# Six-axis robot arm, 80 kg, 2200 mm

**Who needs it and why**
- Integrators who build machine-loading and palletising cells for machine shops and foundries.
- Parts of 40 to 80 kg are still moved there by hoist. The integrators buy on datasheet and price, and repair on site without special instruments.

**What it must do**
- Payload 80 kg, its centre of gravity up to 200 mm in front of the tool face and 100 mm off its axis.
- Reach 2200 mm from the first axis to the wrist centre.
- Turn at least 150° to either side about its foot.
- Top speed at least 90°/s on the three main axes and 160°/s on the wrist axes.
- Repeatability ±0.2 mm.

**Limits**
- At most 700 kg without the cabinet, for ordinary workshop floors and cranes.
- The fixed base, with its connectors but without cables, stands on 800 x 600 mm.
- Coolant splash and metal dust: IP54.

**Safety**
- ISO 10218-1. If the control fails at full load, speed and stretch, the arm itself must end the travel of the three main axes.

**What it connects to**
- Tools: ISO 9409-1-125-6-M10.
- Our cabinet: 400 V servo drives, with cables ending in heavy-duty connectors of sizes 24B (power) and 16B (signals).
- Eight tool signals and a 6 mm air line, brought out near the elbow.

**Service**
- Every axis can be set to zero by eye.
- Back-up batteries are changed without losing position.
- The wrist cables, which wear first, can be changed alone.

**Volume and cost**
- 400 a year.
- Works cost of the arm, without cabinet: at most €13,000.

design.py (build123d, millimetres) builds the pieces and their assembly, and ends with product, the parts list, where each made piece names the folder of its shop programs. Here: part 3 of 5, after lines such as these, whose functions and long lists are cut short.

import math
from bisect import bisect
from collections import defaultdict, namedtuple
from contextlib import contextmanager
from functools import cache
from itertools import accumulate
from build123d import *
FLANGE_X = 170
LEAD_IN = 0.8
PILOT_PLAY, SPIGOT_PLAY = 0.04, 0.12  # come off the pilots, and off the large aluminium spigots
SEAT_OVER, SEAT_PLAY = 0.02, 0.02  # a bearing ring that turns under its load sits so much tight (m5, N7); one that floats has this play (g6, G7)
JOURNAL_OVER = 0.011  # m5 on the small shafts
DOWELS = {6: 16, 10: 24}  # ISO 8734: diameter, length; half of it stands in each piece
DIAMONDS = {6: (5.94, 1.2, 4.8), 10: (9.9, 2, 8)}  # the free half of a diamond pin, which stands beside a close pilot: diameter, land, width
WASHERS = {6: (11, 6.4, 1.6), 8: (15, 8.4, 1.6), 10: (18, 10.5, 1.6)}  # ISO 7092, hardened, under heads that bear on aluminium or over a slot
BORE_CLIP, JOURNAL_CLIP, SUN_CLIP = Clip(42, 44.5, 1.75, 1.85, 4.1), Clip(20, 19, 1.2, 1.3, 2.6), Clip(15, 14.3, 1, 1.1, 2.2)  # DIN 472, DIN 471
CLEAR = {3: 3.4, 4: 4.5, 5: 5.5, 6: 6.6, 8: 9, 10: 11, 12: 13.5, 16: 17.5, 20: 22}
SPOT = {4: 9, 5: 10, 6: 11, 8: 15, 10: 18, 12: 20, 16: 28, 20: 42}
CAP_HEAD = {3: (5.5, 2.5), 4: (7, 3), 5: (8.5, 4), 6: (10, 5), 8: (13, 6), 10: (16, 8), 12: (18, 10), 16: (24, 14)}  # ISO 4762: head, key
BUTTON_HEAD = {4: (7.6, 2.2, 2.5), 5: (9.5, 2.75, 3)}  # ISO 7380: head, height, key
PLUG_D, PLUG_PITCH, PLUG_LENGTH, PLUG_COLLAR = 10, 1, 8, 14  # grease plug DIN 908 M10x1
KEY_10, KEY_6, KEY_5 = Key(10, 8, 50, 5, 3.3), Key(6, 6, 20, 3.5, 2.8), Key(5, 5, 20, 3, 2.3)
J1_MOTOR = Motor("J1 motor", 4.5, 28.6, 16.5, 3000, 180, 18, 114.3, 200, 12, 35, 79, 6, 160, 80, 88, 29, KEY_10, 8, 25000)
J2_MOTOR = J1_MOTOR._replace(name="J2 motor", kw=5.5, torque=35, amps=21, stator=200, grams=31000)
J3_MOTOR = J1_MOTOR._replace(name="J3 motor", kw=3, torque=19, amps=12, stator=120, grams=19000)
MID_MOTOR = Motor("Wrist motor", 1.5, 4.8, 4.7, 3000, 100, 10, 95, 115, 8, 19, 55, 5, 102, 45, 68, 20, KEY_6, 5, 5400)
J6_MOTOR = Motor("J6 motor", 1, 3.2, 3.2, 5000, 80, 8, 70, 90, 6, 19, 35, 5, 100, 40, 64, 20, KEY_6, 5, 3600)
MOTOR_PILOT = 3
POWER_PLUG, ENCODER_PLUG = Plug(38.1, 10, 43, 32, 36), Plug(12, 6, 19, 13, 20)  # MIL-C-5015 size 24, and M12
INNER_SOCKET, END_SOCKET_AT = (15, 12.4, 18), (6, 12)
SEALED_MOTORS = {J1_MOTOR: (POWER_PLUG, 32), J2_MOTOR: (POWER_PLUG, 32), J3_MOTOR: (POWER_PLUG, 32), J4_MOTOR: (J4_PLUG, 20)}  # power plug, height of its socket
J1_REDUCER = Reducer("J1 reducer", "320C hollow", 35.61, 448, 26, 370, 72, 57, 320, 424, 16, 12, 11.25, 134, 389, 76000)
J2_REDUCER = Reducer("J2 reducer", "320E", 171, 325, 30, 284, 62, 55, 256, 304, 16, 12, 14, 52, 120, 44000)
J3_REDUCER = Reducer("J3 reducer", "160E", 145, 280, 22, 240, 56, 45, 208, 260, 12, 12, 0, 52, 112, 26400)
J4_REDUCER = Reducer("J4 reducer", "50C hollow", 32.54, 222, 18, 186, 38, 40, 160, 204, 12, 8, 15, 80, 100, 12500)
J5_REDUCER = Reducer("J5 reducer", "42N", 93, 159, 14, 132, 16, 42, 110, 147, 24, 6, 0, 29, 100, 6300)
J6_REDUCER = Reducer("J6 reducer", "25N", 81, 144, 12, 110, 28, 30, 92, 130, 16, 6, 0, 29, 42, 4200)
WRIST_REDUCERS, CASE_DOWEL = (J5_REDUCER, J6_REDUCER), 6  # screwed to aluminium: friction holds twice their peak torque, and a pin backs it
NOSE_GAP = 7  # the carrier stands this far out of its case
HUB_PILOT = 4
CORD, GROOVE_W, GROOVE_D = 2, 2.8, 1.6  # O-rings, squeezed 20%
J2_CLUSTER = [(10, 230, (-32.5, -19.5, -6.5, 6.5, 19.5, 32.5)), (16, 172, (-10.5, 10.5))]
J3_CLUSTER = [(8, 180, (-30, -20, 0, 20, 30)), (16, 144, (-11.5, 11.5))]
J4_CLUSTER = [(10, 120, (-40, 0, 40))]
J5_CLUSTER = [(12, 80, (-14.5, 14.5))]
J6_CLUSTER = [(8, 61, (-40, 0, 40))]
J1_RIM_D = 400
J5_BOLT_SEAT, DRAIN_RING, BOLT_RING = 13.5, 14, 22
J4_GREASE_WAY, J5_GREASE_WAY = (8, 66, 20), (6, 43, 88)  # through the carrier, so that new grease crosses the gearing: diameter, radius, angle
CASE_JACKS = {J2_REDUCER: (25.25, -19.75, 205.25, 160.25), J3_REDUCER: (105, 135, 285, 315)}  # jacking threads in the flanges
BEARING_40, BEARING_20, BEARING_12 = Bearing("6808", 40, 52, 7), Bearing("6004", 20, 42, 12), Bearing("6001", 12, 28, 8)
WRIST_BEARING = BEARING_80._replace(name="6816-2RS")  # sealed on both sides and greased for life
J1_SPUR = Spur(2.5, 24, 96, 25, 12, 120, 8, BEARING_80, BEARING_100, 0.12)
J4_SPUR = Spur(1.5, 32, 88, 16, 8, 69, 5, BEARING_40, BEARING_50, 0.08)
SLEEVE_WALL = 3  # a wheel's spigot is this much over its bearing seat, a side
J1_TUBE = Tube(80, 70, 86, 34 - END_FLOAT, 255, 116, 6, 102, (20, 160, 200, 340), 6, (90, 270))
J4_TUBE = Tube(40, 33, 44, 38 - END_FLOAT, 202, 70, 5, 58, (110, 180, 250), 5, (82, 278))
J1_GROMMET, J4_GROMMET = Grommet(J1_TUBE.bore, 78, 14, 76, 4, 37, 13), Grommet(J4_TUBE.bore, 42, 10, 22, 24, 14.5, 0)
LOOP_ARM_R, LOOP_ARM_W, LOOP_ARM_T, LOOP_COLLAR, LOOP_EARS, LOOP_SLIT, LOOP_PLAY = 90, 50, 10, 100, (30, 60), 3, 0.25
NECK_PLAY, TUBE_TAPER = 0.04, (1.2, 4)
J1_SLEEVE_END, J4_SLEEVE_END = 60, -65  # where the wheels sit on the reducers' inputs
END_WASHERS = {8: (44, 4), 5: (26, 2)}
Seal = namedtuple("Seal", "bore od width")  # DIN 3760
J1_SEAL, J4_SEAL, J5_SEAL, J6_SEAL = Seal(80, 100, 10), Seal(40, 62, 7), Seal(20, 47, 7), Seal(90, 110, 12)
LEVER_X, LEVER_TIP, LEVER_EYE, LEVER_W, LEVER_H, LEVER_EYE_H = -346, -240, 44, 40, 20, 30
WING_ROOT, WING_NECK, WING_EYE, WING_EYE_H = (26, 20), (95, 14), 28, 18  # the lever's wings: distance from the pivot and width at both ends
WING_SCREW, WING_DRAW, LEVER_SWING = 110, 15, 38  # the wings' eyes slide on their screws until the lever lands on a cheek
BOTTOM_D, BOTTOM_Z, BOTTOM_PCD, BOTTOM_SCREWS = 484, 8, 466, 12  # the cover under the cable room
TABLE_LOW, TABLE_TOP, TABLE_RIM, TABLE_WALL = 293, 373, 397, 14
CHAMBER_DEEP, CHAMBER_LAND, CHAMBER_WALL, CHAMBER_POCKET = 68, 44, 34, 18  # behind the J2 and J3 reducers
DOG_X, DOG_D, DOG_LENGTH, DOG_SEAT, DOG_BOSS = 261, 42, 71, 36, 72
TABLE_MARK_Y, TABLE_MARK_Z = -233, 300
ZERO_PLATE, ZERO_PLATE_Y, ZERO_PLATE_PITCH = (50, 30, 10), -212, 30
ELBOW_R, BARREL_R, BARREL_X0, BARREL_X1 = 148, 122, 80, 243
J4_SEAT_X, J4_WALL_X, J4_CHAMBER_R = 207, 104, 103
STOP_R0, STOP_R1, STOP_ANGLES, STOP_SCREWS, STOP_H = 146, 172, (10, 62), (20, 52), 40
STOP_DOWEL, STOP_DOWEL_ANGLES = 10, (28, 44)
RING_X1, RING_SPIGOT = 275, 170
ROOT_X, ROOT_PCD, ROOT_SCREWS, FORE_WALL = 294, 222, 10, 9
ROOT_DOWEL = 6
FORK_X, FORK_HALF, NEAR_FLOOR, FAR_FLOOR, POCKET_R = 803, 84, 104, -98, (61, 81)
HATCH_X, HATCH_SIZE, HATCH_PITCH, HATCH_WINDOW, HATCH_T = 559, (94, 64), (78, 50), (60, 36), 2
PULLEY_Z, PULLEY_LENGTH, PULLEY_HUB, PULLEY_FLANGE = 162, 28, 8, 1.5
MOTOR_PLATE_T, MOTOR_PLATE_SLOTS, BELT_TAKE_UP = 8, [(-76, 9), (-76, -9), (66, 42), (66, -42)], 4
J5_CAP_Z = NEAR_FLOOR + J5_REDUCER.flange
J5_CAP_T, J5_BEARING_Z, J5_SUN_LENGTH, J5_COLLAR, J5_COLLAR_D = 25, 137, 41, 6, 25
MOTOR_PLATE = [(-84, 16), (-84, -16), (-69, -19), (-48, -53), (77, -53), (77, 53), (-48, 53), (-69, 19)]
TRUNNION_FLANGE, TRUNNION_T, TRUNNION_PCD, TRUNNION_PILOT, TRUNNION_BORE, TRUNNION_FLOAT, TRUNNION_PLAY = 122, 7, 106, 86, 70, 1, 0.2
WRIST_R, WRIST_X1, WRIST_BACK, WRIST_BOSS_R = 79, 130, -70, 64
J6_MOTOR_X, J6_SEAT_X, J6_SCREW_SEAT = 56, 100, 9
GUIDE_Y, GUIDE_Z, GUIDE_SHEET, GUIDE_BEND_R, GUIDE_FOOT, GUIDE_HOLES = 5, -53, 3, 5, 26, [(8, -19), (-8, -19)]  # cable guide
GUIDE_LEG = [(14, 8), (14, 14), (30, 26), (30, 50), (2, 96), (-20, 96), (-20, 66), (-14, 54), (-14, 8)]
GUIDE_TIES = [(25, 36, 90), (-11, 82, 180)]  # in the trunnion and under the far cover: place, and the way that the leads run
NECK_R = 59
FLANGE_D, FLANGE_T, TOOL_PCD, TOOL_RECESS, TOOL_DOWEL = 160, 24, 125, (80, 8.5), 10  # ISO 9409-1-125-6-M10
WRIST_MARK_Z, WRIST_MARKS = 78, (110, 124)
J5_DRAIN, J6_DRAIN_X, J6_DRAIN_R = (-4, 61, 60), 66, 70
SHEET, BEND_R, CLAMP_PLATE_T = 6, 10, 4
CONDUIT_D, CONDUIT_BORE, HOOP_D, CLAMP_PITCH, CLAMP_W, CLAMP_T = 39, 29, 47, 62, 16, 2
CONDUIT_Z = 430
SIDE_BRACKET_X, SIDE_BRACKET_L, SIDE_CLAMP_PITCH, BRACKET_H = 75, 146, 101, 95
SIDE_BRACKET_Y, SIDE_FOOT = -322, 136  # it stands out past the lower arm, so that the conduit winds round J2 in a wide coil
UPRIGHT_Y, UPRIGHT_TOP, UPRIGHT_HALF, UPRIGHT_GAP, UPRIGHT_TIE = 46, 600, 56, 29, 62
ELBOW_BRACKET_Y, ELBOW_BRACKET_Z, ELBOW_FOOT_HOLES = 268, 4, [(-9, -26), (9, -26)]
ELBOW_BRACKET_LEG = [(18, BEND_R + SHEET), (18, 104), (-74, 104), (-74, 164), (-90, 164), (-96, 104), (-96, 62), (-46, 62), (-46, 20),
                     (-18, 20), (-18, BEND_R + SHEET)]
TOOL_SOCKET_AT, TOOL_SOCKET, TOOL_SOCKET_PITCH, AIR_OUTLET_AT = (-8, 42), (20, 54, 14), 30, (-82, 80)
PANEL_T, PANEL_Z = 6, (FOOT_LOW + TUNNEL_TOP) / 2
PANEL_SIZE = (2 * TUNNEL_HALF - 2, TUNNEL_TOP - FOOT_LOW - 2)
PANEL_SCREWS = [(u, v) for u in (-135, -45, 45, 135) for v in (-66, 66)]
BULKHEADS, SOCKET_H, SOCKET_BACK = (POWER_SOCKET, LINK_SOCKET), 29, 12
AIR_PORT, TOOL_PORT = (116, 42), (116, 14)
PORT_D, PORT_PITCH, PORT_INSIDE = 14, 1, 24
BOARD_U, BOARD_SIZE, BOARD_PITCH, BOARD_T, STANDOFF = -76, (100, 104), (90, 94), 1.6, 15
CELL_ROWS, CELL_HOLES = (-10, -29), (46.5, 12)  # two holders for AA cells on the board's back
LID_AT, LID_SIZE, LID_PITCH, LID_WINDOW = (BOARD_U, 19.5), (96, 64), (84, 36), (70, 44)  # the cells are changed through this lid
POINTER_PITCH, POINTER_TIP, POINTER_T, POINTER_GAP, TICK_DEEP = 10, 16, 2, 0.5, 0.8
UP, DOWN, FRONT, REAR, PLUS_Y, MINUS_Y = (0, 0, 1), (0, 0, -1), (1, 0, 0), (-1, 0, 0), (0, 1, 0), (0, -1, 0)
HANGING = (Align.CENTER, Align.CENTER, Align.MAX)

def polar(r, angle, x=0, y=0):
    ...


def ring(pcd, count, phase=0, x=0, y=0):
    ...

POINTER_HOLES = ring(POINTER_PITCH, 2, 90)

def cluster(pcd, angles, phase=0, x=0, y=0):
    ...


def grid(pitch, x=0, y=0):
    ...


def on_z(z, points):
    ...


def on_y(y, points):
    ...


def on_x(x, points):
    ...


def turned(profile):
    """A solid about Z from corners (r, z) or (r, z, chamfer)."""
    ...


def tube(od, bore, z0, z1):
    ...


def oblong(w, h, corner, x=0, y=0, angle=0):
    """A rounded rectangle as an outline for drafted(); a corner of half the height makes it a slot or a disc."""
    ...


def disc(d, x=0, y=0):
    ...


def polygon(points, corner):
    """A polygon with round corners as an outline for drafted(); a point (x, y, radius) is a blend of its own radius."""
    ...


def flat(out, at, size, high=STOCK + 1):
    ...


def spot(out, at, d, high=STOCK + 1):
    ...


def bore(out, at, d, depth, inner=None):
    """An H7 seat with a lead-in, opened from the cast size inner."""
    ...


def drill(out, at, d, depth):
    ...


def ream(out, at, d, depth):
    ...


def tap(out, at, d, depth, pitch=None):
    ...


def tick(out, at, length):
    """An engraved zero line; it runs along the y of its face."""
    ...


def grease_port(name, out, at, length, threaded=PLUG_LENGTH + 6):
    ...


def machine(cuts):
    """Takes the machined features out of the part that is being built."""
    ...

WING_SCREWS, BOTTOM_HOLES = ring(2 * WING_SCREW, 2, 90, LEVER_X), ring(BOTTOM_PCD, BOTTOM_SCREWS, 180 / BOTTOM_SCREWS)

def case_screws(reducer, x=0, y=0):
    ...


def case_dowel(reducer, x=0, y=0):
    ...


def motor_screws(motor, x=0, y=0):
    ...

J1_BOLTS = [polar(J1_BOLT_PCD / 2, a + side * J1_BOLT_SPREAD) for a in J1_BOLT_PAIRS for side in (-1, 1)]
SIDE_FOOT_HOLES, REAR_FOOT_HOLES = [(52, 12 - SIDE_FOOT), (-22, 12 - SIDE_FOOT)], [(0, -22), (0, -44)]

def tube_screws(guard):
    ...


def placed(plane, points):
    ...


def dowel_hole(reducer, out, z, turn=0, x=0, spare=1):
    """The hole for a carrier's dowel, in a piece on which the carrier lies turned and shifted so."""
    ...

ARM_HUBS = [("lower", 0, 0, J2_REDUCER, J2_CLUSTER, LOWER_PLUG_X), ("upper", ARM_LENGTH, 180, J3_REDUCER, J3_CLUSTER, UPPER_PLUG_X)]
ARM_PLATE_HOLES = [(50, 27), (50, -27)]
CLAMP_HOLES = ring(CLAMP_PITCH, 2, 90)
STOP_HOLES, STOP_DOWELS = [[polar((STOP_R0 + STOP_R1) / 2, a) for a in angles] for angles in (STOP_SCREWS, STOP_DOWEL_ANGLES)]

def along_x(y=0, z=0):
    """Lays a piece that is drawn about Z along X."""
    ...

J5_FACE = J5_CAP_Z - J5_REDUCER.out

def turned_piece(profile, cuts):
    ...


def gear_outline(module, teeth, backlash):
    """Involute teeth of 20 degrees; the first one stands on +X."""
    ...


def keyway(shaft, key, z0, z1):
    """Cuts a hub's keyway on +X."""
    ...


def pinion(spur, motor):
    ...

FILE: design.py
def wheel_profile(spur, stock=0, over=0):
    seat, top, tip = spur.bearing.od / 2, spur.hub + spur.width, spur.module * (spur.wheel / 2 + 1) + over
    spigot, hub, floor = seat + SLEEVE_WALL - PILOT_PLAY / 2 + stock, spur.pcd / 2 + spur.screw + 1, top - spur.bearing.width
    return [(seat - 2, -HUB_PILOT), (spigot, -HUB_PILOT, LEAD_IN), (spigot, 0), (hub, 0), (hub, spur.hub - 3), (hub + 3, spur.hub), (tip, spur.hub), (tip, top),
            (seat - SEAT_OVER / 2 - stock, top, 0.5), (seat - SEAT_OVER / 2 - stock, floor), (seat - 2, floor)]


def wheel_cuts(spur):
    top = spur.hub + spur.width
    return {"screw holes": drill(UP, on_z(top, ring(spur.pcd, 6)), CLEAR[spur.screw], top + 0.5)}


def wheel(spur):
    with BuildPart() as gear:
        add(turned_piece(wheel_profile(spur, over=1), wheel_cuts(spur)))
        extrude(gear_outline(spur.module, spur.wheel, spur.backlash), amount=spur.hub + spur.width + 1, both=True, mode=Mode.INTERSECT)
    return gear.part


def make_j1_pinion():
    return pinion(J1_SPUR, J1_MOTOR)


def make_j4_pinion():
    return pinion(J4_SPUR, MID_MOTOR)


def make_j1_centre_gear():
    return wheel(J1_SPUR)


def make_j4_centre_gear():
    return wheel(J4_SPUR)


TUBE_RING_Z = -8


def guard_profile(t, groove=True):
    """A cable guard tube: it hangs from its flange, and its tapered end slides through the centre gear's bearing into a lip seal."""
    r, neck = (t.od - SEAT_PLAY) / 2, (t.neck - NECK_PLAY) / 2
    seal = ring_groove(neck, TUBE_RING_Z) if groove else []
    return [(t.bore / 2, -t.length, 1), (r - TUBE_TAPER[0], -t.length), (r, TUBE_TAPER[1] - t.length), (r, -t.neck_length), (neck, -t.neck_length, 0.5),
            *seal, (neck, 0), (t.flange_d / 2, 0), (t.flange_d / 2, t.flange, 0.5), (t.bore / 2, t.flange, 2)]


def ring_groove(r, z):
    return [(r, z - GROOVE_W / 2), (r - GROOVE_D, z - GROOVE_W / 2), (r - GROOVE_D, z + GROOVE_W / 2), (r, z + GROOVE_W / 2)]


def guard_cuts(t):
    return {"screw holes": drill(UP, on_z(t.flange, tube_screws(t)), CLEAR[t.screw], t.flange + 0.5),
            "jacking holes": tap(UP, on_z(t.flange, [polar(t.pcd / 2, a) for a in t.jacks]), t.screw, t.flange + 2)}


J4_TUBE_CUTS = guard_cuts(J4_TUBE) | {"motor relief": flat(UP, [(J4_TUBE.neck / 2 + 12.5, 0, -0.5)], (24, J4_TUBE.flange_d + 30), J4_TUBE.flange + 1)}


def make_j1_guard_tube():
    return turned_piece(guard_profile(J1_TUBE), guard_cuts(J1_TUBE))

def make_j4_guard_tube():
    return turned_piece(guard_profile(J4_TUBE), J4_TUBE_CUTS)


J4_FACE = J4_SEAT_X + J4_REDUCER.out
RING_T, RING_LIP = RING_X1 - J4_FACE, J4_FACE - BARREL_X1 - 1
RING_TOP = RING_T + HUB_PILOT
J4_RING_PROFILE = [(J4_SEAL.bore / 2 + 6, 0), (J4_REDUCER.carrier / 2, 0), (J4_REDUCER.carrier / 2, -RING_LIP, 0.5), (BARREL_R, -RING_LIP, 1), (BARREL_R, RING_T, 1),
                   ((RING_SPIGOT - SPIGOT_PLAY) / 2, RING_T), ((RING_SPIGOT - SPIGOT_PLAY) / 2, RING_TOP, LEAD_IN), (J4_SEAL.od / 2, RING_TOP, LEAD_IN),
                   (J4_SEAL.od / 2, RING_TOP - J4_SEAL.width - 1), (J4_SEAL.bore / 2 + 6, RING_TOP - J4_SEAL.width - 1)]
FLAG_Y, FLAG_SCREWS = BARREL_R - 1, (13, 22)
RING_WAY, RING_FILLER = polar(*J4_GREASE_WAY[1:]), BARREL_R - 8  # the filler is on the far side
J4_RING_CUTS = {
    "screw seats": spot(UP, on_z(17, cluster(*J4_CLUSTER[0][1:])), SPOT[10] + 2, RING_TOP - 16),
    "screw holes": drill(UP, on_z(17, cluster(*J4_CLUSTER[0][1:])), CLEAR[10], 17.5),
    "forearm screws": tap(UP, on_z(RING_T, ring(ROOT_PCD, ROOT_SCREWS)), 8, 19),
    "flag bed": flat(PLUS_Y, [(0, FLAG_Y, RING_T / 2)], (56, 44)),
    "flag screws": tap(PLUS_Y, [(0, FLAG_Y, z) for z in FLAG_SCREWS], 4, 10),
    "forearm dowel": ream(UP, [(0, -ROOT_PCD / 2, RING_T)], ROOT_DOWEL, DOWELS[ROOT_DOWEL] / 2),
    "carrier dowel": dowel_hole(J4_REDUCER, DOWN, 0),
    "grease way": drill(DOWN, [(*RING_WAY, 0)], J4_GREASE_WAY[0], RING_T / 2),
    **grease_port("filler", FRONT, (RING_FILLER, RING_WAY[1], RING_T / 2), round(RING_FILLER - RING_WAY[0])),
    "zero line": tick(REAR, [(-BARREL_R, 0, (RING_T - RING_LIP) / 2)], RING_T + RING_LIP + 2),
}


def make_j4_ring():
    return turned_piece(J4_RING_PROFILE, J4_RING_CUTS)


CAP_SHOULDER = J5_BEARING_Z - J5_CAP_Z
CAP_CLIP, CAP_TOP = CAP_SHOULDER + BEARING_20.width, PULLEY_Z - 1 - J5_CAP_Z
J5_CAP_CUTS = {"screw holes": drill(UP, on_z(J5_CAP_T, case_screws(J5_REDUCER)), CLEAR[J5_REDUCER.screw], J5_CAP_T + 0.5),
               "filler": tap(UP, [(48, 0, J5_CAP_T)], PLUG_D, PLUG_LENGTH + 3, PLUG_PITCH)}


def clip_groove(clip, r, z):
    return [(r, z), (clip.groove / 2, z), (clip.groove / 2, z + clip.slot), (r, z + clip.slot)]


def j5_cap_profile(groove=True):
    seat, floor = (BEARING_20.od - SEAT_OVER) / 2, J5_REDUCER.back + 1
    slot = clip_groove(BORE_CLIP, seat, CAP_CLIP)[::-1] if groove else []
    return [(seat - 2, floor), (J5_REDUCER.pilot / 2, floor), (J5_REDUCER.pilot / 2, 0, 1), (J5_REDUCER.od / 2, 0, 0.5), (J5_REDUCER.od / 2, J5_CAP_T, 0.5),
            (seat + 12, J5_CAP_T), (seat + 8, J5_CAP_T + 4), (seat + 8, CAP_TOP, 1), (J5_SEAL.od / 2, CAP_TOP, 0.5), (J5_SEAL.od / 2, CAP_TOP - J5_SEAL.width),
            (seat, CAP_TOP - J5_SEAL.width, 0.3), *slot, (seat, CAP_SHOULDER), (seat - 2, CAP_SHOULDER)]


def make_j5_bearing_cap():
    return turned_piece(j5_cap_profile(), J5_CAP_CUTS)


SHAFT_R, SHAFT_JOURNAL, SHAFT_STEP = MID_MOTOR.shaft / 2 - 0.01, (BEARING_20.bore + JOURNAL_OVER) / 2, PULLEY_Z - J5_BEARING_Z
SUN_END, SHAFT_END, SHAFT_TAIL = -J5_COLLAR - J5_SUN_LENGTH, J5_FACE - 1 - BEARING_12.width - J5_BEARING_Z, (BEARING_12.bore + JOURNAL_OVER) / 2
SUN_SEAT, SUN_KEYWAY = SUN_CLIP.d / 2 - 0.01, KEY_5.length + 2  # the sun gear's keyway ends short of the planets, which run on a whole rim
J5_SHAFT_CLIPS = [(SUN_CLIP, SUN_SEAT, SUN_END - SUN_CLIP.slot), (JOURNAL_CLIP, SHAFT_JOURNAL, BEARING_20.width)]
SUN_KEY, PULLEY_KEY = (SUN_CLIP.d, KEY_5, -J5_COLLAR - SUN_KEYWAY / 2), (MID_MOTOR.shaft, KEY_6, SHAFT_STEP + PULLEY_LENGTH - 12)  # shaft, key, place


def j5_shaft_profile(groove=True):
    """The sun gear sits between the locating bearing next to the pulley and a floating one on the tail, in the wrist body."""
    (sun, journal), shoulder_z = [clip_groove(*clip) if groove else [] for clip in J5_SHAFT_CLIPS], SHAFT_END + BEARING_12.width
    return [(0, SHAFT_END), (SHAFT_TAIL, SHAFT_END, 0.5), (SHAFT_TAIL, shoulder_z), (SUN_SEAT, shoulder_z, 0.3), *sun, (SUN_SEAT, -J5_COLLAR),
            (J5_COLLAR_D / 2, -J5_COLLAR), (J5_COLLAR_D / 2, 0), (SHAFT_JOURNAL, 0), *journal, (SHAFT_JOURNAL, SHAFT_STEP, 0.3), (SHAFT_R, SHAFT_STEP),
            (SHAFT_R, SHAFT_STEP + PULLEY_LENGTH, LEAD_IN), (0, SHAFT_STEP + PULLEY_LENGTH)]


def key_place(shaft, key, z):
    """A key's place in a shaft along Z, on its +X side."""
    return Plane(origin=(shaft / 2 - key.in_shaft, 0, z), x_dir=UP, z_dir=FRONT).location


def key_seat(shaft, key, z):
    extrude(key_place(shaft, key, z) * oblong(key.length, key.width, key.width / 2)(), amount=key.height, mode=Mode.SUBTRACT)


def make_j5_input_shaft():
    with BuildPart() as shaft:
        add(turned(j5_shaft_profile()))
        key_seat(*SUN_KEY)
        key_seat(*PULLEY_KEY)
    return shaft.part


# The reducer locates the wrist; the support bearing's inner ring floats on the journal, clear of its shoulder.
# The trunnion's seat is bored in line with the reducer's, and its pilot has play, so that the bearing centres it before its screws are tightened.
TRUNNION_STEP, TRUNNION_END = -WRIST_R - FAR_FLOOR - TRUNNION_FLOAT, WRIST_BEARING.width - WRIST_R - FAR_FLOOR
TRUNNION_PROFILE = [(TRUNNION_BORE / 2, -TRUNNION_T, 4), (TRUNNION_FLANGE / 2, -TRUNNION_T, 1), (TRUNNION_FLANGE / 2, 0), ((TRUNNION_PILOT - TRUNNION_PLAY) / 2, 0),
                    ((TRUNNION_PILOT - TRUNNION_PLAY) / 2, TRUNNION_STEP, 0.5), ((WRIST_BEARING.bore - SEAT_PLAY) / 2, TRUNNION_STEP),
                    ((WRIST_BEARING.bore - SEAT_PLAY) / 2, TRUNNION_END, LEAD_IN), (TRUNNION_BORE / 2, TRUNNION_END, 2)]
TRUNNION_CUTS = {"screw holes": drill(DOWN, on_z(-TRUNNION_T, ring(TRUNNION_PCD, 6, 30)), CLEAR[6], TRUNNION_T + 0.5),
                 "jacking holes": tap(DOWN, on_z(-TRUNNION_T, ring(TRUNNION_PCD, 2)), 6, TRUNNION_T + 2)}


def make_trunnion():
    return turned_piece(TRUNNION_PROFILE, TRUNNION_CUTS)


ADAPTER_H = J6_SEAT_X - J6_MOTOR_X
ADAPTER_FLOOR = ADAPTER_H - J6_REDUCER.back - 1
J6_DRAIN = (J6_DRAIN_R, 0, J6_DRAIN_X - J6_MOTOR_X)
ADAPTER_PROFILE = [(22, MOTOR_PILOT + 1), (J6_MOTOR.pilot / 2, MOTOR_PILOT + 1), (J6_MOTOR.pilot / 2, 0, 0.5), ((J6_REDUCER.od - SPIGOT_PLAY) / 2, 0, 1),
                   ((J6_REDUCER.od - SPIGOT_PLAY) / 2, ADAPTER_H, 0.5), (J6_REDUCER.pilot / 2, ADAPTER_H, 1), (J6_REDUCER.pilot / 2, ADAPTER_FLOOR), (22, ADAPTER_FLOOR)]
ADAPTER_CUTS = {"screw holes": drill(DOWN, on_z(0, case_screws(J6_REDUCER)), CLEAR[J6_REDUCER.screw], ADAPTER_H + 0.5),
                "motor screws": tap(DOWN, on_z(0, motor_screws(J6_MOTOR)), J6_MOTOR.screw, 9.5),  # blind, as grease lies behind them
                "body dowel": ream(DOWN, on_z(0, case_dowel(J6_REDUCER)), CASE_DOWEL, DOWELS[CASE_DOWEL] / 2),
                "reducer dowel": ream(UP, on_z(ADAPTER_H, case_dowel(J6_REDUCER)), CASE_DOWEL, DOWELS[CASE_DOWEL] / 2),
                "drain seat": spot(FRONT, [J6_DRAIN], PLUG_COLLAR + 2),
                "drain way": drill(FRONT, [J6_DRAIN], 7, J6_DRAIN_R - 20),
                "drain": tap(FRONT, [J6_DRAIN], PLUG_D, PLUG_LENGTH + 2, PLUG_PITCH)}


def make_j6_motor_adapter():
    return turned_piece(ADAPTER_PROFILE, ADAPTER_CUTS)


NECK_X = J6_SEAT_X + J6_REDUCER.flange
NECK_STEP, NECK_TOP, NECK_NOSE = WRIST_X1 - NECK_X, FLANGE_X - FLANGE_T - 0.5 - NECK_X, J6_REDUCER.out - J6_REDUCER.flange - NOSE_GAP + 1
NECK_SEAT = NECK_TOP - J6_SEAL.width - 0.5
NECK_PROFILE = [(J6_SEAL.od / 2 - 5, NECK_NOSE), (J6_REDUCER.pilot / 2, NECK_NOSE), (J6_REDUCER.pilot / 2, 0, LEAD_IN), (J6_REDUCER.od / 2 - 0.2, 0, 0.5),
                (J6_REDUCER.od / 2 - 0.2, NECK_STEP, 0.3), (NECK_R, NECK_STEP), (NECK_R, NECK_TOP, 0.5), (J6_SEAL.od / 2, NECK_TOP, LEAD_IN),
                (J6_SEAL.od / 2, NECK_SEAT), (J6_SEAL.od / 2 - 5, NECK_SEAT)]
NECK_CUTS = {"screw seats": spot(UP, on_z(J6_SCREW_SEAT, case_screws(J6_REDUCER)), SPOT[J6_REDUCER.screw], NECK_STEP - J6_SCREW_SEAT + 1),
             "screw holes": drill(UP, on_z(J6_SCREW_SEAT, case_screws(J6_REDUCER)), CLEAR[J6_REDUCER.screw], J6_SCREW_SEAT + 0.5)}


def make_j6_seal_cap():
    return turned_piece(NECK_PROFILE, NECK_CUTS)


J6_FACE = J6_SEAT_X + J6_REDUCER.out
FLANGE_H, FLANGE_PILOT = FLANGE_X - J6_FACE, (J6_REDUCER.sun + 1 - PILOT_PLAY) / 2
FLANGE_PROFILE = [(0, -HUB_PILOT), (FLANGE_PILOT, -HUB_PILOT, LEAD_IN), (FLANGE_PILOT, 0), (J6_SEAL.bore / 2, 0, 1.5), (J6_SEAL.bore / 2, FLANGE_H - FLANGE_T),
                  (FLANGE_D / 2, FLANGE_H - FLANGE_T, 1), (FLANGE_D / 2, FLANGE_H, 1), (0, FLANGE_H)]
FLANGE_MARK = (0, FLANGE_D / 2 - 1, FLANGE_H - FLANGE_T / 2)
FLANGE_POINTER = Plane(origin=(*FLANGE_MARK[:2], WRIST_MARKS[1] + 2 * POINTER_TIP + POINTER_GAP - J6_FACE), x_dir=DOWN, z_dir=PLUS_Y)  # tip to tip with the wrist's
FLANGE_CUTS = {
    "tool recess": bore(UP, [(0, 0, FLANGE_H)], *TOOL_RECESS, 0),
    "screw seats": spot(UP, on_z(22, cluster(*J6_CLUSTER[0][1:])), SPOT[8], 12),
    "screw holes": drill(UP, on_z(22, cluster(*J6_CLUSTER[0][1:])), CLEAR[8], 22.5),
    "tool screws": tap(UP, on_z(FLANGE_H, ring(TOOL_PCD, 6)), 10, 16),
    "tool dowel": ream(UP, [(0, -TOOL_PCD / 2, FLANGE_H)], TOOL_DOWEL, 12),
    "carrier dowel": dowel_hole(J6_REDUCER, DOWN, 0),
    "zero flat": flat(PLUS_Y, [FLANGE_MARK], (44, FLANGE_T + 20), 2),
    "pointer screws": tap(PLUS_Y, placed(FLANGE_POINTER, POINTER_HOLES), 4, 8),
    **grease_port("filler", UP, (0, 0, FLANGE_H - 12), FLANGE_H - 7),
}


def make_tool_flange():
    return turned_piece(FLANGE_PROFILE, FLANGE_CUTS)


DOG_HEAD = 28  # the dog stands deep in its seat, so that a crash bends the dog and not its screw
DOG_PROFILE = [(CLEAR[16] / 2, DOG_HEAD), (13, DOG_HEAD), (13, 0, 0.5), ((DOG_D - PILOT_PLAY) / 2, 0, 1), ((DOG_D - PILOT_PLAY) / 2, DOG_LENGTH + DOG_SEAT, 1),
               (CLEAR[16] / 2, DOG_LENGTH + DOG_SEAT)]


def make_stop_dog():
    return turned_piece(DOG_PROFILE, {})


# ---------------------------------------------------------------- pieces of sheet and plate

ZERO_PLATE_HOLES = ring(ZERO_PLATE_PITCH, 2, 0, 0, ZERO_PLATE_Y)
Plate = namedtuple("Plate", "outline thickness cuts")
Bracket = namedtuple("Bracket", "foot leg spans cuts sheet radius", defaults=(SHEET, BEND_R))


def pierced(outline, *holes):
    """A flat outline less its holes; each entry is an outline and the places where it is cut."""
    with BuildSketch() as blank:
        add(outline())
        for shape, places in holes:
            cutout = shape()
            with Locations(*places):
                add(cutout, mode=Mode.SUBTRACT)
    return blank.sketch


def plate(piece):
    with BuildPart() as part:
        extrude(piece.outline, amount=piece.thickness, dir=UP)
        machine(piece.cuts)
    return part.part


def bracket(piece):
    """An angle bent about X: the foot lies on z = 0 toward -Y, and the leg's outer face on y = 0."""
    outer = piece.radius + piece.sheet
    with BuildPart() as part:
        extrude(piece.foot, amount=piece.sheet, dir=UP)
        for x0, x1 in piece.spans:
            with BuildSketch(Plane.YZ.offset(x0)):
                with Locations((-outer, outer)):
                    Circle(outer)
                    Circle(piece.radius, mode=Mode.SUBTRACT)
                    Rectangle(outer, outer, align=(Align.MIN, Align.MAX), mode=Mode.INTERSECT)
            extrude(amount=x1 - x0)
        extrude(Plane.XZ * piece.leg, amount=piece.sheet, dir=MINUS_Y)
        machine(piece.cuts)
    return part.part


def flange(x0, x1, far, bend=BEND_R + SHEET):
    """A bracket's foot (far < 0) or leg, with its two free corners rounded."""
    def outline():
        near = math.copysign(bend, far)
        with BuildSketch() as shape:
            with Locations(((x0 + x1) / 2, (near + far) / 2)):
                Rectangle(x1 - x0, abs(far - near))
            fillet(shape.vertices().group_by(Axis.Y)[-1 if far > 0 else 0], 3)
        return shape.sketch
    return outline


def clamp_bracket(half, foot, foot_holes, clamps):
    holes = [p for x in clamps for p in ring(CLAMP_PITCH, 2, 90, x, CONDUIT_Z - TABLE_TOP)]
    return Bracket(flange(-half, half, -foot)(), flange(-half, half, BRACKET_H)(), [(-half, half)],
                   {"foot holes": drill(DOWN, on_z(0, foot_holes), CLEAR[6], SHEET + 1), "clamp screws": tap(PLUS_Y, on_y(0, holes), 6, SHEET + 3)})


def side_bracket():
    return clamp_bracket(SIDE_BRACKET_L / 2, SIDE_FOOT, SIDE_FOOT_HOLES, (SIDE_CLAMP_PITCH / 2, -SIDE_CLAMP_PITCH / 2))


def rear_bracket():
    return clamp_bracket(15, 54, REAR_FOOT_HOLES, (0,))


def upright_bracket():
    mouth_d = J1_GROMMET.collar + 1
    foot = pierced(flange(-UPRIGHT_HALF, UPRIGHT_HALF, -UPRIGHT_Y - 28), (oblong(2 * mouth_d, mouth_d, mouth_d / 2, angle=90), [(0, -UPRIGHT_Y - mouth_d / 2)]),
                   (oblong(2 * UPRIGHT_GAP, 2 * UPRIGHT_Y, 1), [(0, 0)]))
    leg = pierced(flange(-UPRIGHT_HALF, UPRIGHT_HALF, UPRIGHT_TOP - TABLE_TOP - J1_TUBE.flange),
                  (oblong(12, SHEET, SHEET / 2, angle=90), [(-16, UPRIGHT_TIE), (16, UPRIGHT_TIE), (-35, 110), (-21, 110), (22, 172), (36, 172)]))  # for cable ties
    holes = drill(DOWN, [(x, y - UPRIGHT_Y, 0) for x, y in tube_screws(J1_TUBE)], CLEAR[J1_TUBE.screw], SHEET + 1)
    return Bracket(foot, leg, [(-UPRIGHT_HALF, -UPRIGHT_GAP), (UPRIGHT_GAP, UPRIGHT_HALF)], {"foot holes": holes})


def elbow_bracket():
    half = ELBOW_BRACKET_LEG[0][0]
    leg = pierced(polygon(ELBOW_BRACKET_LEG, 0), (oblong(12, SHEET, SHEET / 2, angle=90), [(-49, 92), (-67, 92)]))
    return Bracket(flange(-half, half, -36)(), leg, [(-half, half)], {
        "foot holes": drill(DOWN, on_z(0, ELBOW_FOOT_HOLES), CLEAR[6], SHEET + 1),
        "socket screws": tap(PLUS_Y, on_y(0, ring(TOOL_SOCKET_PITCH, 2, 0, *TOOL_SOCKET_AT)), 4, SHEET + 2),
        "air outlet": tap(PLUS_Y, on_y(0, [AIR_OUTLET_AT]), PORT_D, SHEET + 3, PORT_PITCH)})


def cable_guide():
    """It turns with the wrist and carries the J6 leads out through the trunnion, so that J5 bends them in the far cover and doesn't twist them."""
    (half, bend), ((x0, z0, way0), (x1, z1, way1)) = GUIDE_LEG[0], GUIDE_TIES
    foot = pierced(flange(-half, half, -GUIDE_FOOT, bend), (disc(CLEAR[4]), GUIDE_HOLES))
    leg = pierced(polygon(GUIDE_LEG, 0), (oblong(8, 4, 2, angle=way0), [(x0 - 7, z0)]), (oblong(8, 4, 2, angle=way1), ring(14, 2, way1 + 90, x1, z1)))
    return Bracket(foot, leg, [(-half, half)], {}, GUIDE_SHEET, GUIDE_BEND_R)


def make_cable_guide():
    return bracket(cable_guide())


def make_side_bracket():
    return bracket(side_bracket())


def make_rear_bracket():
    return bracket(rear_bracket())


def make_upright_bracket():
    return bracket(upright_bracket())


def make_elbow_bracket():
    return bracket(elbow_bracket())


def anchor_plate():
    return Plate(pierced(oblong(90, 80, 10, 15), (disc(CLEAR[6]), ARM_PLATE_HOLES)), SHEET, {"clamp screws": tap(UP, on_z(SHEET, CLAMP_HOLES), 6, SHEET + 3)})


def clamp_plate():
    return Plate(pierced(oblong(40, CLAMP_PITCH + 18, 6), (disc(CLEAR[6]), CLAMP_HOLES)), CLAMP_PLATE_T, {})


def hatch_plate():
    return Plate(pierced(oblong(*HATCH_SIZE, 7), (disc(CLEAR[5]), grid(HATCH_PITCH))), HATCH_T, {})


def zero_pointer():
    outline = polygon([(-6, -11), (5, -11), (8, -4), (POINTER_TIP, 0), (8, 4), (5, 11), (-6, 11)], 1)
    return Plate(pierced(outline, (disc(CLEAR[4]), POINTER_HOLES)), POINTER_T, {})


def zero_flag():
    """It stands on top of the J4 ring and shows which way up the forearm is; x runs along the forearm; its finger is short, to pass the web"""
    outline = polygon([(8, 0), (RING_T, 0), (RING_T, 13), (-3, 13), (-3, 6), (8, 6)], 1)
    return Plate(outline(), 10, {"screw holes": drill(PLUS_Y, [(x, 13, 5) for x in FLAG_SCREWS], CLEAR[4], 14)})


def zero_plate():
    """It lies on the J1 reducer's flange, with a notch under the turntable's pointer."""
    (wide, deep, thick), edge = ZERO_PLATE, TABLE_MARK_Y - POINTER_T - 1
    outline = [(-wide / 2, edge), (-3, edge), (0, edge + 4), (3, edge), (wide / 2, edge), (wide / 2, edge + deep), (-wide / 2, edge + deep)]
    return Plate(polygon(outline, 0.6)(), thick, {"screw holes": drill(UP, on_z(thick, ZERO_PLATE_HOLES), CLEAR[4], thick + 1)})


def battery_lid():
    return Plate(pierced(oblong(*LID_SIZE, 5), (disc(CLEAR[4]), grid(LID_PITCH))), HATCH_T, {})


def loop_arm():
    """It is clamped on the J1 guard tube under the deck and leads the harness round, so that J1 winds a loop in the base and twists nothing"""
    wide, long = LOOP_EARS
    screw, ear = (long - 7, LOOP_ARM_T / 2), (wide - LOOP_SLIT) / 2
    with BuildSketch() as outline:
        Circle(LOOP_COLLAR / 2)
        RectangleRounded(wide, long, 3, align=(Align.CENTER, Align.MIN))
        RectangleRounded(LOOP_ARM_W, LOOP_ARM_R + 32, 12, align=(Align.CENTER, Align.MAX))
        Circle((J1_TUBE.od + LOOP_PLAY) / 2, mode=Mode.SUBTRACT)
        Rectangle(LOOP_SLIT, long, align=(Align.CENTER, Align.MIN), mode=Mode.SUBTRACT)
        with Locations(*ring(32, 2, 90, 0, -LOOP_ARM_R)):  # for a broad cable tie
            SlotOverall(2 * LOOP_ARM_T, LOOP_ARM_T, mode=Mode.SUBTRACT)
    return Plate(outline.sketch, LOOP_ARM_T, {"screw hole": drill(REAR, on_x(-wide / 2, [screw]), CLEAR[5], ear + 1),
                                              "clamp screw": tap(FRONT, on_x(wide / 2, [screw]), 5, ear + 2)})


def bottom_cover():
    return Plate(pierced(disc(BOTTOM_D), (disc(CLEAR[5]), BOTTOM_HOLES)), HATCH_T, {})


def motor_plate():
    outline = pierced(polygon(MOTOR_PLATE, 6), (disc(MID_MOTOR.pilot + 0.4), [(0, 0)]), (oblong(CLEAR[6] + BELT_TAKE_UP, CLEAR[6], CLEAR[6] / 2), MOTOR_PLATE_SLOTS))
    return Plate(outline, MOTOR_PLATE_T, {"motor screws": tap(DOWN, on_z(0, motor_screws(MID_MOTOR)), MID_MOTOR.screw, MOTOR_PLATE_T + 3)})


def connector_plate():
    outline = pierced(oblong(*PANEL_SIZE, 8), *[(oblong(*s.window, 3), [s.at]) for s in BULKHEADS], (oblong(*LID_WINDOW, 4), [LID_AT]))
    through = lambda points, d, pitch=None: tap(UP, on_z(PANEL_T, points), d, PANEL_T + 3, pitch)
    return Plate(outline, PANEL_T, {"socket screws": through([p for s in BULKHEADS for p in grid(s.pitch, *s.at)], 4), "standoffs": through(grid(BOARD_PITCH, BOARD_U), 3),
                                    "ports": through([AIR_PORT, TOOL_PORT], PORT_D, PORT_PITCH), "lid screws": through(grid(LID_PITCH, *LID_AT), 4),
                                    "screw holes": drill(UP, on_z(PANEL_T, PANEL_SCREWS), CLEAR[6], PANEL_T + 1)})


WING_EYES = ring(2 * WING_SCREW + WING_DRAW, 2, 90)


def stop_lever():
    """The J1 dog meets it 1 degree past each end of the range. Its two tapered wings hold the drive's peak torque. In a crash they bend,
    with 50 kN at the dog at most, and take the loaded arm's 2.1 kJ before the lever lands on a cheek; the lever is then renewed."""
    (root, wide), (neck, narrow) = WING_ROOT, WING_NECK
    flank = [(narrow / 2, -WING_SCREW), (narrow / 2, -neck), (wide / 2, -root), (wide / 2, root), (narrow / 2, neck), (narrow / 2, WING_SCREW)]
    reach, step = LEVER_TIP - LEVER_X, WING_EYE + WING_DRAW + 14
    with BuildSketch() as outline:
        Circle(LEVER_EYE / 2)
        RectangleRounded(reach, LEVER_W, 3, align=(Align.MIN, Align.CENTER))
        Polygon(*flank, *[(-x, -y) for x, y in flank], align=None)
        with Locations(*WING_EYES):
            SlotCenterToCenter(WING_DRAW, WING_EYE, rotation=90)
        fillet(outline.vertices().filter_by(lambda v: abs(v.Y) < root and v.X < LEVER_EYE / 2), 5)
        fillet(outline.vertices().filter_by(lambda v: neck < abs(v.Y) < WING_SCREW - 1), 4)
    return Plate(outline.sketch, LEVER_EYE_H, {
        "arm": flat(UP, [(reach / 2 + LEVER_EYE / 2 + 2, 0, LEVER_H)], (reach, LEVER_W + 44), LEVER_EYE_H - LEVER_H + 1),
        "wing eyes": flat(UP, on_z(WING_EYE_H, ring(2 * WING_SCREW - SPOT[12] + step, 2, 90)), (WING_EYE + 22, step), LEVER_EYE_H - WING_EYE_H + 1),
        "screw seat": spot(UP, [(0, 0, 14)], 26, LEVER_EYE_H - 13), "screw hole": drill(UP, [(0, 0, 14)], CLEAR[16], 14.5)})


STOP_MARK = Location(polar((STOP_R0 + STOP_R1) / 2, sum(STOP_ANGLES) / 2), 180 + sum(STOP_ANGLES) / 2) * Pos(0, 0, STOP_H)


def elbow_stop():
    with BuildSketch() as outline:
        with BuildLine():
            inner, outer = [CenterArc((0, 0), r, STOP_ANGLES[0], STOP_ANGLES[1] - STOP_ANGLES[0]) for r in (STOP_R0, STOP_R1)]
            Line(inner @ 0, outer @ 0)
            Line(inner @ 1, outer @ 1)
        make_face()
        fillet(outline.vertices(), 3)
    return Plate(outline.sketch, STOP_H, {
        "screw seats": spot(UP, on_z(STOP_H - 8, STOP_HOLES), SPOT[8], 9), "screw holes": drill(UP, on_z(STOP_H - 8, STOP_HOLES), CLEAR[8], STOP_H - 7.5),
        "pointer screws": tap(UP, placed(Plane(STOP_MARK), POINTER_HOLES), 4, 8),
        "dowel holes": ream(DOWN, on_z(0, STOP_DOWELS), STOP_DOWEL, DOWELS[STOP_DOWEL] / 2 + 1)})


def make_anchor_plate():
    return plate(anchor_plate())


def make_clamp_plate():
    return plate(clamp_plate())


def make_hatch_plate():
    return plate(hatch_plate())


def make_zero_pointer():
    return plate(zero_pointer())


def make_zero_flag():
    return plate(zero_flag())


def make_zero_plate():
    return plate(zero_plate())


def make_battery_lid():
    return plate(battery_lid())


def make_loop_arm():
    return plate(loop_arm())


def make_bottom_cover():
    return plate(bottom_cover())


def make_motor_plate():
    return plate(motor_plate())


def make_connector_plate():
    return plate(connector_plate())


def make_stop_lever():
    with BuildPart() as lever:
        add(plate(stop_lever()))
        with BuildSketch():
            with Locations(*WING_EYES):
                SlotCenterToCenter(WING_DRAW, CLEAR[12], rotation=90)
        extrude(amount=LEVER_EYE_H, mode=Mode.SUBTRACT)
    return lever.part


def make_elbow_stop():
    return plate(elbow_stop())


def make_encoder_board():
    """Shares out the encoder lines, earths their screens and backs up their turn counters from two lithium cells"""
    pegs = [p for y in CELL_ROWS for p in grid(CELL_HOLES, 0, y)[::2]]
    return plate(Plate(pierced(polygon(grid(BOARD_SIZE), 0), (disc(3.2), grid(BOARD_PITCH)), (disc(2.64), pegs)), BOARD_T, {}))


# ---------------------------------------------------------------- bought: servo motors. The flange face is z = 0, the shaft points up, the sockets toward -X

def motor_outline(m):
    """The housing's section: square, with grooves, and relieved at the corners for the screws."""
    relief = m.frame - m.pcd / math.sqrt(2) + SPOT[m.screw] + 2
    with BuildSketch() as outline:
        Rectangle(m.frame, m.frame)
        with Locations(*grid((m.frame, m.frame))):
            RectangleRounded(relief, relief, m.screw, mode=Mode.SUBTRACT)
        with PolarLocations(m.frame / 2, 4):
            with Locations((0, 0.2 * m.frame), (0, -0.2 * m.frame)):
                Rectangle(m.frame / 30, m.frame / 14, mode=Mode.SUBTRACT)
    return outline.sketch


def motor_ring(m):
    """Mean diameter of the O-ring in the flange; the 100 frame has no room for one."""
    return round(m.pilot) + 6 if m.frame - m.pilot >= 10 else 0


def face_groove(d, at=(0, 0, 0)):
    add(Pos(at) * tube(d + GROOVE_W, d - GROOVE_W, -GROOVE_D, 1), mode=Mode.SUBTRACT)


def make_stator(m):
    with BuildPart() as stator:
        extrude(motor_outline(m), amount=-m.stator)
        with BuildSketch():
            Rectangle(m.frame, m.frame)
            Circle(m.pcd / 2 + 1.2 * m.screw, mode=Mode.INTERSECT)
            with Locations(*motor_screws(m)):
                Circle(CLEAR[m.screw] / 2, mode=Mode.SUBTRACT)
        extrude(amount=-m.flange)
        add(turned([(0, 0), ((m.pilot - PILOT_PLAY) / 2, 0), ((m.pilot - PILOT_PLAY) / 2, MOTOR_PILOT, 0.5), (0, MOTOR_PILOT)]))
        if motor_ring(m):
            face_groove(motor_ring(m))
        add([tube(m.shaft + 8.1, 0, -m.stator, MOTOR_PILOT), tube(0.54 * m.frame + 1, 0, -m.stator, -m.flange - 6)], mode=Mode.SUBTRACT)
    return stator.part


def make_rotor(m):
    shaft, journal, drum, lining = m.shaft / 2 - 0.01, m.shaft / 2 + 4, 0.27 * m.frame, 0.3 * m.frame
    middle, rear = -m.stator - m.brake / 2, -m.stator - m.brake
    with BuildPart() as rotor:
        add(turned([(0, m.reach), (shaft, m.reach, 0.8), (shaft, m.collar), (journal, m.collar), (journal, -m.flange - 6.1), (drum, -m.flange - 6.1, 4),
                    (drum, 0.1 - m.stator, 4), (shaft, 0.1 - m.stator), (shaft, middle + 3), (lining, middle + 3), (lining, middle - 3), (5, middle - 3),
                    (5, rear - 6), (0.3 * m.cap_d, rear - 6), (0.3 * m.cap_d, rear - 8), (0, rear - 8)]))  # magnets, brake disc and code disc
        key_seat(m.shaft, m.key, key_height(m))
        machine(rotor_cuts(m))
    return rotor.part


def key_height(m):
    return m.reach - m.key.length / 2 - 3


def rotor_cuts(m):
    return {"end screw": tap(UP, [(0, 0, m.reach)], m.end_screw, 2.5 * m.end_screw)}


def end_socket(m, side):
    """The J6 motor has both sockets on its rear end, where they stand free once the hood is off"""
    return Plane(origin=(END_SOCKET_AT[0], side * END_SOCKET_AT[1], -m.stator - m.brake - m.cap - INNER_SOCKET[1] / 2), x_dir=PLUS_Y, z_dir=REAR)


def power_socket(m):
    """The middle of the socket's mouth; z points out of it."""
    if m is J6_MOTOR:
        return end_socket(m, 1)
    return Plane(origin=(-m.frame / 2 - (SEALED_MOTORS[m][1] if m in SEALED_MOTORS else 10), 0, -m.stator - 24), x_dir=PLUS_Y, z_dir=REAR)

def encoder_socket(m):
    if m is J6_MOTOR:
        return end_socket(m, -1)
    return Plane(origin=(-m.cap_d / 2 - 14, 0, 10 - m.stator - m.brake - m.cap), x_dir=PLUS_Y, z_dir=REAR)


def make_brake(m):
    socket, middle = power_socket(m), -m.stator - m.brake / 2
    with BuildPart() as brake:
        extrude(Plane.XY.offset(-m.stator) * motor_outline(m), amount=-m.brake)
        add([tube(m.shaft + 0.08, 0, -m.stator - m.brake, -m.stator), tube(0.6 * m.frame + 2, 0, middle - 3.2, middle + 3.2)], mode=Mode.SUBTRACT)
        if m in SEALED_MOTORS:
            plug, high = SEALED_MOTORS[m]
            add(socket * turned([(0, 0), (plug.thread / 2, 0), (plug.thread / 2, -plug.grip), (plug.d / 2 + 1, -plug.grip), (plug.d / 2 + 1, -high - 1), (0, -high - 1)]))
        elif m is not J6_MOTOR:
            with Locations(socket):
                Box(*INNER_SOCKET, align=HANGING)
    return brake.part


def make_encoder(m):
    socket, rear, r = encoder_socket(m), -m.stator - m.brake, m.cap_d / 2
    with BuildPart() as encoder:
        add(turned([(0, rear), (r + 4, rear), (r + 4, rear - m.cap / 4), (r, rear - m.cap / 4), (r, rear - m.cap, 1.5), (0, rear - m.cap)]))
        if m in SEALED_MOTORS:
            add(socket * tube(ENCODER_PLUG.thread, 0, -16, 0))
        elif m is J6_MOTOR:
            with Locations(socket, power_socket(m)):
                Box(*INNER_SOCKET, align=HANGING)
        else:
            with Locations(socket):
                Box(15, 9, 15, align=HANGING)
        add(tube(0.6 * m.cap_d + 3, 0, rear - 10, rear), mode=Mode.SUBTRACT)
    return encoder.part


def make_angled_plug(p):
    """It screws onto a socket whose mouth is z = 0; the cable leaves along +X."""
    with BuildPart() as plug:
        add(turned([(0, 0), (p.thread / 2, 0), (p.thread / 2, -p.grip), (p.d / 2, -p.grip, 1), (p.d / 2, p.grip / 2, 1), (0.42 * p.d, p.grip / 2),
                    (0.42 * p.d, p.height + 0.42 * p.d, 0.15 * p.d), (0, p.height + 0.42 * p.d)]))
        add(along_x(0, p.height) * turned([(0, 0), (0.3 * p.d, 0), (0.3 * p.d, 0.7 * p.outlet), (0.36 * p.d, 0.7 * p.outlet), (0.36 * p.d, p.outlet, 1), (0, p.outlet)]))
    return plug.part


# ---------------------------------------------------------------- bought: cycloidal reducers. The output points up

Works = namedtuple("Works", "rear disc planets front nose race bearing crank_r journal post_r post_w")
ECCENTRIC = 1.2


def works(r):
    """Levels and radii inside a reducer."""
    high, room = r.back + r.out, (r.carrier - r.sun) / 2
    rear, disc_t = round(0.24 * high) - r.back, round(0.125 * high)
    planets = rear + 2 * disc_t + 1
    return Works(rear, disc_t, planets, planets + round(0.08 * high), r.flange if r is J1_REDUCER else r.out - NOSE_GAP, (r.pilot + r.carrier) / 4,
                 round(0.1 * high), round(0.238 * (r.carrier + r.sun)), round(0.22 * room), r.sun / 2 + round(0.62 * room), round(0.36 * room))


def case_cuts(r):
    cuts = {"screw holes": drill(UP, on_z(r.flange, case_screws(r)), CLEAR[r.screw], r.flange + 0.5),
            "jacking holes": tap(UP, on_z(r.flange, [polar(r.pcd / 2, a) for a in CASE_JACKS.get(r, ())]), 10, r.flange)}
    if r in WRIST_REDUCERS:
        cuts["dowel hole"] = ream(UP, on_z(r.flange, case_dowel(r)), CASE_DOWEL, r.flange + 0.5)
    return cuts | ({"zero plate": tap(UP, on_z(r.flange, ZERO_PLATE_HOLES), 4, 8)} if r is J1_REDUCER else {})


def make_reducer_case(r):
    w, pilot, pins = works(r), (r.pilot - PILOT_PLAY) / 2, r.carrier / 2 + 0.5
    nose = [(pilot, r.flange), (pilot, w.nose, 1)] if w.nose > r.flange else []
    with BuildPart() as case:
        add(turned([(w.race, -r.back), (pilot, -r.back, 1.5), *ring_groove(pilot, TUBE_RING_Z), (pilot, 0), (r.od / 2 - 0.1, 0, 0.5), (r.od / 2 - 0.1, r.flange, 1), *nose,
                    (w.race, w.nose), (w.race, w.front), (pins, w.front), (pins, w.rear), (w.race, w.rear)]))
        if r is J1_REDUCER:  # the flange is scalloped between its screws
            scallop = Plane.XZ * polygon([(r.od / 2 + 1, 2), (r.od / 2 + 1, r.flange + 1), (r.od / 2 - 18, r.flange + 1)], 0)()
            for angle in (360 * k / r.screws for k in range(r.screws)):
                if angle != 270:  # the zero plate lies here
                    extrude(Rot(Z=angle) * scallop, amount=28, both=True, mode=Mode.SUBTRACT)
        machine(case_cuts(r))
    return case.part


CLUSTERS = {J2_REDUCER: J2_CLUSTER, J3_REDUCER: J3_CLUSTER, J4_REDUCER: J4_CLUSTER, J5_REDUCER: J5_CLUSTER, J6_REDUCER: J6_CLUSTER}
GREASE_WAYS = {reducer: (8, abs(plug - x), 180) for _, x, _, reducer, _, plug in ARM_HUBS} | {J4_REDUCER: J4_GREASE_WAY, J5_REDUCER: J5_GREASE_WAY}


def carrier_cuts(r):
    if r is J5_REDUCER:
        d, seats = J5_CLUSTER[0][0], on_z(J5_BOLT_SEAT - r.back, cluster(*J5_CLUSTER[0][1:]))
        return {"screw seats": spot(DOWN, seats, SPOT[d] - 1, J5_BOLT_SEAT), "through screws": drill(DOWN, seats, d + 1, r.back + r.out)}
    cuts = {"dowel": dowel_hole(r, UP, r.out, spare=0)}
    if r is J1_REDUCER:
        return cuts | {"output screws": tap(UP, on_z(r.out, J1_BOLTS), 16, 19)}
    cuts |= {f"M{d} screws": tap(UP, on_z(r.out, cluster(pcd, angles)), d, {8: 16, 10: 22, 16: 28}[d]) for d, pcd, angles in CLUSTERS[r]}
    return cuts | {"grease way": drill(UP, on_z(r.out, [polar(*at)]), d, r.out - works(r).front) for reducer, (d, *at) in GREASE_WAYS.items() if reducer is r}


def carrier_rings(r):
    """The O-rings on a carrier's face: one round its bore, one round a grease way outside that, and one round each screw of J1."""
    way, bolts = carrier_cuts(r).get("grease way"), on_z(r.out, J1_BOLTS) if r is J1_REDUCER else ()
    ways = way.at if way and GREASE_WAYS[r][1] > r.seal_ring / 2 else ()
    return [(r.seal_ring, (0, 0, r.out)), *[(DRAIN_RING, at) for at in ways], *[(BOLT_RING, at) for at in bolts]]


def posts(r, play=0):
    w, spread = works(r), 14 if r is J5_REDUCER else 10
    with BuildSketch() as outline:
        for third in (0, 120, 240):
            SlotArc(Edge.make_circle(w.post_r, start_angle=third - spread, end_angle=third + spread), w.post_w + 2 * play)
    return outline.sketch


def make_reducer_carrier(r):
    w, bore_r, outer = works(r), r.sun / 2 + 0.5, (r.carrier - PILOT_PLAY) / 2
    rim = [(outer, r.flange + 1), ((J1_RIM_D - PILOT_PLAY) / 2, r.flange + 1), ((J1_RIM_D - PILOT_PLAY) / 2, r.out, 0.8)] if r is J1_REDUCER else [(outer, r.out, 0.8)]
    with BuildPart() as carrier:
        add(tube(2 * outer, 2 * bore_r, 2 - r.back, w.rear))
        extrude(Plane.XY.offset(w.rear) * posts(r), amount=w.front - w.rear, dir=UP)
        add(turned([(bore_r, w.front), (outer, w.front), *rim, (bore_r, r.out, 0.5)]))
        add([Pos(p) * tube(w.journal, 0, w.rear - w.disc, w.front + w.disc) for p in ring(2 * w.crank_r, 3, 60)], mode=Mode.SUBTRACT)
        if r in SLEEVES:  # seat and shoulder for the centre gear's foot bearing
            foot = SLEEVES[r][0].foot
            seat_r = (foot.od + SEAT_PLAY) / 2
            add(foot_seat(r) * turned([(seat_r, 0, LEAD_IN), (bore_r + 1, 0), (bore_r + 1, foot.width + 5), (seat_r - 2, foot.width + 5),
                                       (seat_r - 2, foot.width), (seat_r, foot.width)]))
        for d, at in carrier_rings(r):
            face_groove(d, at)
        machine(carrier_cuts(r))
    return carrier.part


def make_reducer_disc(r):
    w = works(r)
    holes = [(disc(r.sun + 5), [(0, 0)]), (disc(w.journal + 6), ring(2 * w.crank_r, 3, 60)), (lambda: posts(r, ECCENTRIC + 0.5), [(0, 0)])]
    return plate(Plate(pierced(disc(r.carrier - 2 * ECCENTRIC), *holes), w.disc - 0.5, {}))


def make_reducer_crank(r):
    """A crank with its two eccentrics and its planet wheel."""
    w = works(r)
    with BuildPart() as crank:
        add(tube(w.journal, 0, w.rear - w.disc, w.front + w.disc))
        add([Pos(side * ECCENTRIC, 0, w.rear + 0.5 + k * w.disc) * tube(w.journal + 6, 0, 0, w.disc) for k, side in enumerate((1, -1))])
        add(tube(2 * w.crank_r - r.sun - 0.6, 0, w.planets, w.front - 0.5))
    return crank.part


INPUT_GEARS = {J2_REDUCER: (J2_MOTOR, -CHAMBER_DEEP - CHAMBER_WALL, 40), J3_REDUCER: (J3_MOTOR, -CHAMBER_DEEP - CHAMBER_WALL, 40),
               J6_REDUCER: (J6_MOTOR, -ADAPTER_H, 20)}  # motor, its flange face, length past its shaft
SLEEVES = {J1_REDUCER: (J1_SPUR, J1_SLEEVE_END), J4_REDUCER: (J4_SPUR, J4_SLEEVE_END)}


def foot_seat(r):
    """The mouth of the foot bearing's seat in a hollow reducer; z points into the seat."""
    return Pos(0, 0, works(r).rear) * FLIP if SLEEVES[r][1] > 0 else Pos(0, 0, works(r).front)


def input_cuts(r):
    if r not in SLEEVES:
        return {}
    spur, end = SLEEVES[r]
    return {"wheel screws": tap((0, 0, math.copysign(1, end)), on_z(end, ring(spur.pcd, 6)), spur.screw, 2 * spur.screw)}


def make_reducer_input(r):
    with BuildPart() as gear:
        if r in SLEEVES:
            spur, end = SLEEVES[r]
            long, inside, journal = abs(end - foot_seat(r).position.Z), spur.bearing.od / 2 + SLEEVE_WALL, (spur.foot.bore + SEAT_OVER) / 2
            way = spur.bearing.bore / 2 + 2
            add(foot_seat(r) * turned([(inside, -long), (r.sun / 2, -long), (r.sun / 2, -1), (journal + 3, -1), (journal + 3, 0), (journal, 0),
                                       (journal, spur.foot.width, 0.5), (way, spur.foot.width), (way, -8), (inside, -8)]))
            machine(input_cuts(r))
        elif r is J5_REDUCER:
            rear, (shaft, key, _) = J5_COLLAR - CAP_SHOULDER, SUN_KEY
            add(turned([(shaft / 2, rear, LEAD_IN), (r.sun / 2, rear), (r.sun / 2, rear + J5_SUN_LENGTH, LEAD_IN), (shaft / 2, rear + J5_SUN_LENGTH)]))
            keyway(shaft, key, rear, rear + SUN_KEYWAY)
        else:
            m, seat, past = INPUT_GEARS[r]
            end = seat + m.reach
            add(turned([(m.shaft / 2, seat + m.collar, 0.8), (r.sun / 2, seat + m.collar, 1), (r.sun / 2, end + past, 1), (CLEAR[m.end_screw] / 2, end + past),
                        (CLEAR[m.end_screw] / 2, end + 1), (m.shaft / 2, end + 1)]))
            keyway(m.shaft, m.key, seat, end + 1)
    return gear.part


def make_main_bearing(r):
    w = works(r)
    return turned([(r.carrier / 2, 0, 0.5), (w.race, 0, 0.5), (w.race, w.bearing, 0.5), (r.carrier / 2, w.bearing, 0.5)])


def main_seal(r):
    return Seal(r.carrier - PILOT_PLAY, 2 * works(r).race, round(0.06 * (r.back + r.out)) + 1)


# ---------------------------------------------------------------- bought: standard parts

def make_cap_screw(d, length):
    head, key = CAP_HEAD[d]
    with BuildPart() as screw:
        add(turned([(0, -length), (d / 2, -length, 0.5), (d / 2, 0), (head / 2, 0), (head / 2, d, d / 10), (0, d)]))
        with BuildSketch(Plane.XY.offset(d)):
            RegularPolygon(key / 2, 6, major_radius=False)
        extrude(amount=-0.55 * d, mode=Mode.SUBTRACT)
    return screw.part


def make_button_screw(d, length):
    head, high, key = BUTTON_HEAD[d]
    with BuildPart() as screw:
        with BuildSketch(Plane.XZ):
            with BuildLine():
                side = Polyline((0.62 * key, high), (0, high), (0, -length), (d / 2, -length), (d / 2, 0), (head / 2, 0), (head / 2, 0.15 * high))
                RadiusArc(side @ 0, side @ 1, 0.6 * head)
            make_face()
        revolve(axis=Axis.Z)
        with BuildSketch(Plane.XY.offset(high)):
            RegularPolygon(key / 2, 6, major_radius=False)
        extrude(amount=-0.6 * high, mode=Mode.SUBTRACT)
    return screw.part


def make_grease_plug():
    with BuildPart() as plug:
        add(turned([(0, -PLUG_LENGTH), (PLUG_D / 2, -PLUG_LENGTH, 0.7), (PLUG_D / 2, 0), (PLUG_COLLAR / 2, 0), (PLUG_COLLAR / 2, 3, 0.5), (0, 3)]))
        with BuildSketch(Plane.XY.offset(3)):
            RegularPolygon(2.5, 6, major_radius=False)
        extrude(amount=-5, mode=Mode.SUBTRACT)
    return plug.part


def make_key(key):
    return plate(Plate(oblong(key.length, key.width, key.width / 2)(), key.height, {}))


def make_end_washer(screw):
    return tube(END_WASHERS[screw][0], CLEAR[screw], 0, END_WASHERS[screw][1])


def make_washer(screw):
    od, hole, thick = WASHERS[screw]
    return tube(od, hole, 0, thick)


def make_dowel(d):
    length = DOWELS[d]
    return turned([(0, -length / 2), (d / 2, -length / 2, 1), (d / 2, length / 2, 1), (0, length / 2)])


def make_diamond_pin(d):
    """Its lower half is round; the upper one bears on two lands, which look along Y."""
    (head, land, wide), half = DIAMONDS[d], DOWELS[d] / 2
    with BuildPart() as pin:
        with BuildSketch():
            Polygon((wide / 2, 0), (land / 2, d / 2), (-land / 2, d / 2), (-wide / 2, 0), (-land / 2, -d / 2), (land / 2, -d / 2), align=None)
        extrude(amount=half)
        add(turned([(0, 0), (head / 2, 0), (head / 2, half, 1), (0, half)]), mode=Mode.INTERSECT)
        add(turned([(0, -half), (d / 2, -half, 1), (d / 2, 0), (0, 0)]))
    return pin.part
